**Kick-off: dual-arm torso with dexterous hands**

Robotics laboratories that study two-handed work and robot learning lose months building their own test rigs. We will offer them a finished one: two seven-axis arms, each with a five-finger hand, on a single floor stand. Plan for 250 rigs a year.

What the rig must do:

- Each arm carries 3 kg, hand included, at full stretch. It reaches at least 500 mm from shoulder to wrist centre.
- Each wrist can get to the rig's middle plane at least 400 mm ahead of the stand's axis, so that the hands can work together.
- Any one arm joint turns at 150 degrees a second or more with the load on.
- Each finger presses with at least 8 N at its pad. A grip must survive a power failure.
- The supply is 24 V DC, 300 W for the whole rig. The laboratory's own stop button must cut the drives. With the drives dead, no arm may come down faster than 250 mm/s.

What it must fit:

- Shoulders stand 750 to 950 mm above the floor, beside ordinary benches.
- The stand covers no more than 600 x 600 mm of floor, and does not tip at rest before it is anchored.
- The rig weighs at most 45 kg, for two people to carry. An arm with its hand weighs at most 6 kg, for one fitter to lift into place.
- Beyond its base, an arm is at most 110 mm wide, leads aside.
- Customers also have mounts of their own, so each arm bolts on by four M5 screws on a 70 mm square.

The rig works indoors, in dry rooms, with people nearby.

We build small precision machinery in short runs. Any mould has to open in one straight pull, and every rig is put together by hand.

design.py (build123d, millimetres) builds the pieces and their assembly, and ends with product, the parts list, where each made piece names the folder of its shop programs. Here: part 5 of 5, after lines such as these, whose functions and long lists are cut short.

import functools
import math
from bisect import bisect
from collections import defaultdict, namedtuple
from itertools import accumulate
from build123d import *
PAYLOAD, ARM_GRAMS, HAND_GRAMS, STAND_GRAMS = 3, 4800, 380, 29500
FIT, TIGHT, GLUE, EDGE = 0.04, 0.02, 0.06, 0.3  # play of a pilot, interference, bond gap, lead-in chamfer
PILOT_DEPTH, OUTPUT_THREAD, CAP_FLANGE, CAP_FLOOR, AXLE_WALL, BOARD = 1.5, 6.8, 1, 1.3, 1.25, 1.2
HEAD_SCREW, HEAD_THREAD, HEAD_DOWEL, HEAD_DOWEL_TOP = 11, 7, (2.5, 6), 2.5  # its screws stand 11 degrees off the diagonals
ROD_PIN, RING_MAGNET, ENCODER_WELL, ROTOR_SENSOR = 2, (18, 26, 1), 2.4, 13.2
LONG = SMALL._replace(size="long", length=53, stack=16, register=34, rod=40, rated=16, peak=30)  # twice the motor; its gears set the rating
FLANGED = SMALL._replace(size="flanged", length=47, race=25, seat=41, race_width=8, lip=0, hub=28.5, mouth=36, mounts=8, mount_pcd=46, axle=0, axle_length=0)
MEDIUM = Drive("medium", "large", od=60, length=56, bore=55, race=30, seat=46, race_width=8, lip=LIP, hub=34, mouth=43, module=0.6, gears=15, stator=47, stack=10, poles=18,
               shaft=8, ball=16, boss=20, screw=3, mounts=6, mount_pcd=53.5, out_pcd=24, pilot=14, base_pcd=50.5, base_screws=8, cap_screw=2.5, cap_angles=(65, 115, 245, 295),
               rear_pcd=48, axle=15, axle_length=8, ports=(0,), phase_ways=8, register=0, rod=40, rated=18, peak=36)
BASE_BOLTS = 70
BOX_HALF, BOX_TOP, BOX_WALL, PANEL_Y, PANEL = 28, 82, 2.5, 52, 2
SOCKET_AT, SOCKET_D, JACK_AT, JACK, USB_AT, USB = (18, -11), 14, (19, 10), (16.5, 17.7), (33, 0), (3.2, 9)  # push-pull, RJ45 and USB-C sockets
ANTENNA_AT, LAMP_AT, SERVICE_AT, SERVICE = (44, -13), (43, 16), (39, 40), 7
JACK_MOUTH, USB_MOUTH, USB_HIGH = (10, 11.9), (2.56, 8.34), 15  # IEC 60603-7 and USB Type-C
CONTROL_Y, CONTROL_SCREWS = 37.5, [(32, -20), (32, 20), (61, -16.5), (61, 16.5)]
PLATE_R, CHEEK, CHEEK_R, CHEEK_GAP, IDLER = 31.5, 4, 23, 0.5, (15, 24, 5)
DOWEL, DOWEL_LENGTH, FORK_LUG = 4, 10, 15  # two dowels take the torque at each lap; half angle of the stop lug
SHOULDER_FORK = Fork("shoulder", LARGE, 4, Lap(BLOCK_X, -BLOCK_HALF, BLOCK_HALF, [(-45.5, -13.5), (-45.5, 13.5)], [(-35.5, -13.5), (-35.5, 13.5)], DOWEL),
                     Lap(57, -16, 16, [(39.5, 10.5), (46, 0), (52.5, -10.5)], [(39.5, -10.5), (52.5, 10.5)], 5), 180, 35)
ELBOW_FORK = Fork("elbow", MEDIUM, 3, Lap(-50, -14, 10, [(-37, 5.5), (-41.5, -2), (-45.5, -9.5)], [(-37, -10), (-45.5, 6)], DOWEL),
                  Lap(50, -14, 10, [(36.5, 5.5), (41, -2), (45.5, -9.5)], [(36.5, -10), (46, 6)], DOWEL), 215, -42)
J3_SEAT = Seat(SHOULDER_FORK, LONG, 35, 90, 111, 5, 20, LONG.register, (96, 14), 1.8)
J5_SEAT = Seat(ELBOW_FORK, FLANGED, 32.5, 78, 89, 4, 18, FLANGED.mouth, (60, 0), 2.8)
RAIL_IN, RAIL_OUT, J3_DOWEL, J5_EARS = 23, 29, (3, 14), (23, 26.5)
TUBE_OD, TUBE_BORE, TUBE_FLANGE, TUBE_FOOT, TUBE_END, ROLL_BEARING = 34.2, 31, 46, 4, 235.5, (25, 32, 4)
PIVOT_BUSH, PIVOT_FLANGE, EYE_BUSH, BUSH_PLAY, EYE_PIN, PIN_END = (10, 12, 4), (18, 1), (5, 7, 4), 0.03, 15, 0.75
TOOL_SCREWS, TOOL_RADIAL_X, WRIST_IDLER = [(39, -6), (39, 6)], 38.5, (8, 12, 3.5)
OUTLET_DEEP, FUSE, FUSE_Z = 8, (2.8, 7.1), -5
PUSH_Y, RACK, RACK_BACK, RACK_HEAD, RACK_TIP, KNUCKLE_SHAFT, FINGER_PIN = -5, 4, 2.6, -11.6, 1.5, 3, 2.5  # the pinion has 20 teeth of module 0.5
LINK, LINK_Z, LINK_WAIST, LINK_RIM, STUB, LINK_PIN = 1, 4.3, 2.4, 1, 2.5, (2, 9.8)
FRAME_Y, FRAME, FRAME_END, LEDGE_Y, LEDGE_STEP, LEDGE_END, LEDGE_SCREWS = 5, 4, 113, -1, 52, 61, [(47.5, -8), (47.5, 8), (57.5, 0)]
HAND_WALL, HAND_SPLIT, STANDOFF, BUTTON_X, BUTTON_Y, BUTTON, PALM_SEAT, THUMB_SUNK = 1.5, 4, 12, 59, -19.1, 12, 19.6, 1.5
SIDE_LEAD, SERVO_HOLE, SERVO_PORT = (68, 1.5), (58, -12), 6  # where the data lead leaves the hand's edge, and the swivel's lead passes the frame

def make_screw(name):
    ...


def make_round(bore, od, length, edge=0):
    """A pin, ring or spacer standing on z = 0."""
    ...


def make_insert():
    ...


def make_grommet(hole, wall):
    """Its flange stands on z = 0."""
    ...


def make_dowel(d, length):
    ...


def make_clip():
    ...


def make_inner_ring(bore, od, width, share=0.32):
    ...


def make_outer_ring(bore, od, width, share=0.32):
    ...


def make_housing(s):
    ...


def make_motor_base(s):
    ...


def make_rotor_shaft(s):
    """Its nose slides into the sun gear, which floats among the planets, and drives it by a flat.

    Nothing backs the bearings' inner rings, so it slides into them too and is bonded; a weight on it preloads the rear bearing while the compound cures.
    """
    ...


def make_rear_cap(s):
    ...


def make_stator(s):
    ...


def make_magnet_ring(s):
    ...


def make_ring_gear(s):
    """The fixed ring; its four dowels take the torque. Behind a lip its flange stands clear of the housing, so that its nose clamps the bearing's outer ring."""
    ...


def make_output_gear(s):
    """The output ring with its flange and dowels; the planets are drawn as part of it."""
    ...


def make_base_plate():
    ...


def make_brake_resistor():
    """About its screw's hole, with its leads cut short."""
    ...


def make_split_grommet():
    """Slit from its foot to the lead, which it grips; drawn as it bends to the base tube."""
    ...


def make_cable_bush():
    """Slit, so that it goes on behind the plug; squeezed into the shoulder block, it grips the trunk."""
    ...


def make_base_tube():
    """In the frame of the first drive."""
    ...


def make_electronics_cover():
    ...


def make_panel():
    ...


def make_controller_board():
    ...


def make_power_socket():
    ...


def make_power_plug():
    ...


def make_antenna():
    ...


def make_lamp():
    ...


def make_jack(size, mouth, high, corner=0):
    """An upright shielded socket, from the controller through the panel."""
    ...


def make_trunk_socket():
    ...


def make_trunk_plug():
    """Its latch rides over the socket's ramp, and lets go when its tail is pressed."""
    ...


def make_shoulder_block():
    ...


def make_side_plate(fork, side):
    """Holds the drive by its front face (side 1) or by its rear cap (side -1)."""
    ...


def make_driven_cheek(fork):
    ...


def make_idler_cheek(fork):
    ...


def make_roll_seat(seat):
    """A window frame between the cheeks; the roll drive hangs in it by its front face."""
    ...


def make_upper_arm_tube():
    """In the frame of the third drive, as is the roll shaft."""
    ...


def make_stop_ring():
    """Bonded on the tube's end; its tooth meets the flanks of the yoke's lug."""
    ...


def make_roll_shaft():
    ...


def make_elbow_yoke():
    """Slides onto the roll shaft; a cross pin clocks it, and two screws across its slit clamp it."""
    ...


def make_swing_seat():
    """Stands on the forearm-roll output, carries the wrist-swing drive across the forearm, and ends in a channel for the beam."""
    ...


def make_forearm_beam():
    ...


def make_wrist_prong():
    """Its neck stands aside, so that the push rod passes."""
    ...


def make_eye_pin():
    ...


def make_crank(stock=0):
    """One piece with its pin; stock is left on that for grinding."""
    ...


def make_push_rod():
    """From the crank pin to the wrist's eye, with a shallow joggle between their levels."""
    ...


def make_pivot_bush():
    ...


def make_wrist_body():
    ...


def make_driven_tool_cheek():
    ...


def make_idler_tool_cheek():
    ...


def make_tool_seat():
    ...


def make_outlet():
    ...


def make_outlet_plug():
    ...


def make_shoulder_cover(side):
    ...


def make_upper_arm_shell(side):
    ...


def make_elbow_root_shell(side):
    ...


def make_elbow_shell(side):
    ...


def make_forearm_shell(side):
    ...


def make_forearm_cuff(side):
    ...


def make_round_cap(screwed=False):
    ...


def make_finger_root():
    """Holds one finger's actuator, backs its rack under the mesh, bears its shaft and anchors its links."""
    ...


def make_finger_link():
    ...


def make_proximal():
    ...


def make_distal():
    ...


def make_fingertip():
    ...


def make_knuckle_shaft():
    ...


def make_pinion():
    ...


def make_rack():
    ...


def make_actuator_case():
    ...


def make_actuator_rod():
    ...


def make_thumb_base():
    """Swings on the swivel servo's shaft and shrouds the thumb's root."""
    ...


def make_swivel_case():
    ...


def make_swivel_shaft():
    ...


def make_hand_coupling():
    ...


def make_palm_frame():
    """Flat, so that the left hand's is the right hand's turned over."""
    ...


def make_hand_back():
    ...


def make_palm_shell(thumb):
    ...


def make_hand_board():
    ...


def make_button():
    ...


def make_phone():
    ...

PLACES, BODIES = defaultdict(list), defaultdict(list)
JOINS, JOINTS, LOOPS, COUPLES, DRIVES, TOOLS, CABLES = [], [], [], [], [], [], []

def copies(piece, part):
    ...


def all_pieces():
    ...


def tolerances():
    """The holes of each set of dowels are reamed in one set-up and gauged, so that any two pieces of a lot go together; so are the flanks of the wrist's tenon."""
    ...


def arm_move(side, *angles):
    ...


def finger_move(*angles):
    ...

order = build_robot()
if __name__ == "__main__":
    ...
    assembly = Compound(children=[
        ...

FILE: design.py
        *copies("Flanged drive housing", make_housing(FLANGED)),  # Flanged drive housing
        *copies("Flanged output bearing inner ring", make_inner_ring(FLANGED.race, FLANGED.seat, FLANGED.race_width, 0.42)),  # Flanged output bearing inner ring
        *copies("Flanged output bearing outer ring", make_outer_ring(FLANGED.race, FLANGED.seat, FLANGED.race_width, 0.42)),  # Flanged output bearing outer ring
        *copies("Flanged ring gear", make_ring_gear(FLANGED)),  # Flanged ring gear
        *copies("Flanged output gear", make_output_gear(FLANGED)),  # Flanged output gear
        *copies("Flanged rear cap", make_rear_cap(FLANGED)),  # Flanged rear cap
        *copies("Dowel 2.5x6", make_dowel(*HEAD_DOWEL)),  # Dowel 2.5x6
        *copies("Dowel 3x14", make_dowel(*J3_DOWEL)),  # Dowel 3x14
        *copies("Long drive housing", make_housing(LONG)),  # Long drive housing
        *copies("Long motor base", make_motor_base(LONG)),  # Long motor base
        *copies("Long stator", make_stator(LONG)),  # Long stator
        *copies("Long rotor shaft", make_rotor_shaft(LONG)),  # Long rotor shaft
        *copies("Long magnet ring", make_magnet_ring(LONG)),  # Long magnet ring
        *copies("Medium drive housing", make_housing(MEDIUM)),  # Medium drive housing
        *copies("Encoder rod 2x40", make_dowel(ROD_PIN, MEDIUM.rod)),  # Encoder rod 2x40
        *copies("Medium motor base", make_motor_base(MEDIUM)),  # Medium motor base
        *copies("Medium stator", make_stator(MEDIUM)),  # Medium stator
        *copies("Medium rotor shaft", make_rotor_shaft(MEDIUM)),  # Medium rotor shaft
        *copies("Medium magnet ring", make_magnet_ring(MEDIUM)),  # Medium magnet ring
        *copies("Base tube", make_base_tube()),  # Base tube
        *copies("Small grommet", make_grommet(SERVO_PORT, FRAME + 1)),  # Small grommet
        *copies("Split grommet", make_split_grommet()),  # Split grommet
        *copies("Cable bush", make_cable_bush()),  # Cable bush
        *copies("Brake resistor", make_brake_resistor()),  # Brake resistor
        *copies("Base plate", make_base_plate()),  # Base plate
        *copies("Electronics cover", make_electronics_cover()),  # Electronics cover
        *copies("Insert M3", make_insert()),  # Insert M3
        *copies("Service plug", make_round(0, SERVICE - GLUE, 1.5, EDGE)),  # Service plug
        *copies("Controller board", make_controller_board()),  # Controller board
        *copies("Network socket", make_jack(JACK, JACK_MOUTH, PANEL_Y + PANEL - CONTROL_Y - BOARD)),  # Network socket
        *copies("USB socket", make_jack(USB, USB_MOUTH, USB_HIGH, 1.2)),  # USB socket
        *copies("Trunk socket", make_trunk_socket()),  # Trunk socket
        *copies("Trunk plug", make_trunk_plug()),  # Trunk plug
        *copies("Power socket", make_power_socket()),  # Power socket
        *copies("Connector panel", make_panel()),  # Connector panel
        *copies("Antenna", make_antenna()),  # Antenna
        *copies("Antenna nut", make_round(6.35, 9, 2)),  # Antenna nut
        *copies("Status lamp", make_lamp()),  # Status lamp
        *copies("Power socket nut", make_round(SOCKET_D, SOCKET_D + 3, 1.8)),  # Power socket nut
        *copies("Power plug", make_power_plug()),  # Power plug
        *copies("Shoulder block", make_shoulder_block()),  # Shoulder block
        *copies("Upper-arm seat", make_roll_seat(J3_SEAT)),  # Upper-arm seat
        *copies("Roll shaft", make_roll_shaft()),  # Roll shaft
        *copies("Upper-arm tube", make_upper_arm_tube()),  # Upper-arm tube
        *copies("Roll bearing inner ring", make_inner_ring(*ROLL_BEARING)),  # Roll bearing inner ring
        *copies("Roll bearing outer ring", make_outer_ring(*ROLL_BEARING)),  # Roll bearing outer ring
        *copies("Shoulder front plate", make_side_plate(SHOULDER_FORK, 1)),  # Shoulder front plate
        *copies("Shoulder rear plate", make_side_plate(SHOULDER_FORK, -1)),  # Shoulder rear plate
        *copies("Shoulder driven cheek", make_driven_cheek(SHOULDER_FORK)),  # Shoulder driven cheek
        *copies("Shoulder idler cheek", make_idler_cheek(SHOULDER_FORK)),  # Shoulder idler cheek
        *copies("Idler bearing inner ring", make_inner_ring(*IDLER)),  # Idler bearing inner ring
        *copies("Idler bearing outer ring", make_outer_ring(*IDLER)),  # Idler bearing outer ring
        *copies("Elbow yoke", make_elbow_yoke()),  # Elbow yoke
        *copies("Stop ring", make_stop_ring()),  # Stop ring
        *copies("Yoke pin", make_dowel(DOWEL, 35)),  # Yoke pin
        *copies("Dowel 4x10", make_dowel(4, DOWEL_LENGTH)),  # Dowel 4x10
        *copies("Dowel 5x10", make_dowel(5, DOWEL_LENGTH)),  # Dowel 5x10
        *copies("Forearm seat", make_roll_seat(J5_SEAT)),  # Forearm seat
        *copies("Elbow front plate", make_side_plate(ELBOW_FORK, 1)),  # Elbow front plate
        *copies("Elbow rear plate", make_side_plate(ELBOW_FORK, -1)),  # Elbow rear plate
        *copies("Elbow driven cheek", make_driven_cheek(ELBOW_FORK)),  # Elbow driven cheek
        *copies("Elbow idler cheek", make_idler_cheek(ELBOW_FORK)),  # Elbow idler cheek
        *copies("Swing seat", make_swing_seat()),  # Swing seat
        *copies("Crank", make_crank()),  # Crank
        *copies("Wrist body", make_wrist_body()),  # Wrist body

        *copies("Eye pin", make_eye_pin()),  # Eye pin
        *copies("Forearm beam", make_forearm_beam()),  # Forearm beam
        *copies("Pivot bush", make_pivot_bush()),  # Pivot bush
        *copies("Wrist prong", make_wrist_prong()),  # Wrist prong
        *copies("Push rod", make_push_rod()),  # Push rod
        *copies("Eye bush", make_round(EYE_BUSH[0] + BUSH_PLAY, *EYE_BUSH[1:])),  # Eye bush
        *copies("E-clip", make_clip()),  # E-clip
        *copies("Driven tool cheek", make_driven_tool_cheek()),  # Driven tool cheek
        *copies("Tool seat", make_tool_seat()),  # Tool seat
        *copies("Idler tool cheek", make_idler_tool_cheek()),  # Idler tool cheek
        *copies("Wrist idler bearing inner ring", make_inner_ring(*WRIST_IDLER)),  # Wrist idler bearing inner ring
        *copies("Wrist idler bearing outer ring", make_outer_ring(*WRIST_IDLER)),  # Wrist idler bearing outer ring
        *copies("Elbow root shell drive side", make_elbow_root_shell(1)),  # Elbow root shell drive side
        *copies("Elbow root shell idler side", make_elbow_root_shell(-1)),  # Elbow root shell idler side
        *copies("Upper-arm shell drive side", make_upper_arm_shell(1)),  # Upper-arm shell drive side
        *copies("Upper-arm shell idler side", make_upper_arm_shell(-1)),  # Upper-arm shell idler side
        *copies("Shoulder cover drive side", make_shoulder_cover(1)),  # Shoulder cover drive side
        *copies("Shoulder cover idler side", make_shoulder_cover(-1)),  # Shoulder cover idler side
        *copies("Elbow shell drive side", make_elbow_shell(1)),  # Elbow shell drive side
        *copies("Elbow shell idler side", make_elbow_shell(-1)),  # Elbow shell idler side
        *copies("Shoulder cap", make_round_cap(screwed=True)),  # Shoulder cap
        *copies("Elbow cap", make_round_cap()),  # Elbow cap
        *copies("Forearm shell drive side", make_forearm_shell(1)),  # Forearm shell drive side
        *copies("Forearm shell idler side", make_forearm_shell(-1)),  # Forearm shell idler side
        *copies("Forearm cuff drive side", make_forearm_cuff(1)),  # Forearm cuff drive side
        *copies("Forearm cuff idler side", make_forearm_cuff(-1)),  # Forearm cuff idler side
        *copies("Tool outlet", make_outlet()),  # Tool outlet
        *copies("Tool fuse", make_round(0, *FUSE, EDGE)),  # Tool fuse
        *copies("Hand coupling", make_hand_coupling()),  # Hand coupling
        *copies("Palm frame", make_palm_frame()),  # Palm frame
        *copies("Standoff", make_round(2.5, 4.2, STANDOFF)),  # Standoff
        *copies("Hand board", make_hand_board()),  # Hand board
        *copies("Thumb base", make_thumb_base()),  # Thumb base
        *copies("Swivel servo case", make_swivel_case()),  # Swivel servo case
        *copies("Swivel servo shaft", make_swivel_shaft()),  # Swivel servo shaft
        *copies("Finger root", make_finger_root()),  # Finger root
        *copies("Finger actuator case", make_actuator_case()),  # Finger actuator case
        *copies("Finger actuator rod", make_actuator_rod()),  # Finger actuator rod
        *copies("Finger rack", make_rack()),  # Finger rack
        *copies("Finger pinion", make_pinion()),  # Finger pinion
        *copies("Finger link", make_finger_link()),  # Finger link
        *copies("Link pin", make_round(0, *LINK_PIN, 0.2)),  # Link pin
        *copies("First finger bone", make_proximal()),  # First finger bone
        *copies("Knuckle shaft", make_knuckle_shaft()),  # Knuckle shaft
        *copies("Second finger bone", make_distal()),  # Second finger bone
        *copies("Finger pin", make_round(0, FINGER_PIN, 14, 0.2)),  # Finger pin
        *copies("Fingertip", make_fingertip()),  # Fingertip
        *copies("Hand back", make_hand_back()),  # Hand back
        *copies("Hand button", make_button()),  # Hand button
        *copies("Right palm shell", make_palm_shell(1)),  # Right palm shell
        *copies("Tool plug", make_outlet_plug()),  # Tool plug
        *copies("Left palm shell", make_palm_shell(-1)),  # Left palm shell
        *copies("Phone", make_phone()),  # Phone
        *copies("Cap screw M2.5x10", make_screw("ISO4762 M2.5x10")),  # Cap screw M2.5x10
        *copies("Cap screw M2.5x14", make_screw("ISO4762 M2.5x14")),  # Cap screw M2.5x14
        *copies("Cap screw M2.5x20", make_screw("ISO4762 M2.5x20")),  # Cap screw M2.5x20
        *copies("Cap screw M2.5x5", make_screw("ISO4762 M2.5x5")),  # Cap screw M2.5x5
        *copies("Cap screw M2.5x8", make_screw("ISO4762 M2.5x8")),  # Cap screw M2.5x8
        *copies("Cap screw M2x12", make_screw("ISO4762 M2x12")),  # Cap screw M2x12
        *copies("Cap screw M2x6", make_screw("ISO4762 M2x6")),  # Cap screw M2x6
        *copies("Cap screw M2x8", make_screw("ISO4762 M2x8")),  # Cap screw M2x8
        *copies("Cap screw M3x10", make_screw("ISO4762 M3x10")),  # Cap screw M3x10
        *copies("Cap screw M3x12", make_screw("ISO4762 M3x12")),  # Cap screw M3x12
        *copies("Cap screw M3x16", make_screw("ISO4762 M3x16")),  # Cap screw M3x16
        *copies("Cap screw M3x8", make_screw("ISO4762 M3x8")),  # Cap screw M3x8
        *copies("Cap screw M5x10", make_screw("ISO4762 M5x10")),  # Cap screw M5x10
        *copies("Countersunk screw M2.5x10", make_screw("ISO10642 M2.5x10")),  # Countersunk screw M2.5x10
        *copies("Countersunk screw M2.5x12", make_screw("ISO10642 M2.5x12")),  # Countersunk screw M2.5x12
        *copies("Countersunk screw M2.5x6", make_screw("ISO10642 M2.5x6")),  # Countersunk screw M2.5x6
        *copies("Countersunk screw M2.5x8", make_screw("ISO10642 M2.5x8")),  # Countersunk screw M2.5x8
        *copies("Countersunk screw M2x6", make_screw("ISO10642 M2x6")),  # Countersunk screw M2x6
        *copies("Countersunk screw M3x10", make_screw("ISO10642 M3x10")),  # Countersunk screw M3x10
        *copies("Countersunk screw M3x12", make_screw("ISO10642 M3x12")),  # Countersunk screw M3x12
        *copies("Countersunk screw M3x5", make_screw("ISO10642 M3x5")),  # Countersunk screw M3x5
        *copies("Countersunk screw M3x8", make_screw("ISO10642 M3x8")),  # Countersunk screw M3x8
        *copies("Countersunk tapping screw 2.5x8", make_screw("WOOD 2.5x8")),  # Countersunk tapping screw 2.5x8
        *copies("Tapping screw 2.2x6.5", make_screw("TAPPING 2.2x6.5")),  # Tapping screw 2.2x6.5
        *copies("Tapping screw 2.2x9.5", make_screw("TAPPING 2.2x9.5")),  # Tapping screw 2.2x9.5
    ])

    product = {
        "name": "NERO two-arm stand with five-finger hands",
        "yearly": 250,
        "pieces": all_pieces(),
        "bodies": BODIES,
        "joins": JOINS,
        "joints": JOINTS,
        "loops": LOOPS,
        "couples": COUPLES,
        "drives": DRIVES,
        "tools": TOOLS,
        "tolerances": tolerances(),
        # Rails, for each arm. The outside supply gives 24 V 10 A; the supply lead brings it, with CAN, to the power socket on the controller (10 A
        # fuse, surge diode; 3.3 V 0.5 A for the processor, network and radio, which stay on after a stop). The drives' bus is fed through the
        # controller's relay, whose coil runs through the stop button by the red lead. What the joints give back in braking goes into the resistor on
        # the base plate: a chopper lays the bus on it from 26.6 V (100 W). A stop, a broken lead or a lost supply drops the relay, and the chopper
        # empties the bus. There are no holding brakes and no fans: a driver that loses its bus, by a stop, a fuse or a broken lead, shorts its own
        # motor's winding, and the arm sinks at about 0.15 m/s with its rated load. The bus parts at two fuses: 5 A to the base-roll driver, and 7 A,
        # by the trunk over the base, from driver to driver: shoulder, upper-arm roll, elbow, forearm roll, wrist swing, wrist bend, and by a 2.5 A
        # fuse of its own the tool outlet. Plugs and leads bear 6.5 A. The controller shares out 150 W at the peak (6.25 A; 2.5 A on average), so a
        # joint has its peak torque at low speed and its top speed at low torque. Each driver makes its own 3.3 V, times CAN by a crystal, carries
        # both encoder chips of its drive, feeds the stator by a flat strip with a plug, and cuts its current back by the winding's thermistor. The
        # tool plug's two leads bring 24 V and CAN to the hand board (2 A fuse), which gives 12 V 3 A and a serial line to the six finger servos, each
        # by a three-core lead, and reads the button.
        "cables": CABLES,
        "order": order,
        "show": [
            {"move": arm_move("left", 10, -14, 11, 22, -160.5, 25, -78) | arm_move("right", 15, 17, -18, 2, 30, 22, 81) | finger_move(-27, 20, 20, 20), "seconds": 3.6},
            {"move": arm_move("right", 8, 18, -18, 2, 30, 21, 76), "seconds": 1},
            {"move": arm_move("right", 15, 17, -18, 2, 30, 22, 81), "seconds": 1},
        ],
        "spec": {"grams": 2 * (ARM_GRAMS + HAND_GRAMS) + STAND_GRAMS,  # the hands' and the stand's mass are estimates
                 "volts": 24, "watts": 300, "mates": [["Base plate-1", f"holes {BASE_BOLTS}"], ["Base plate-2", f"holes {BASE_BOLTS}"]]},
    }
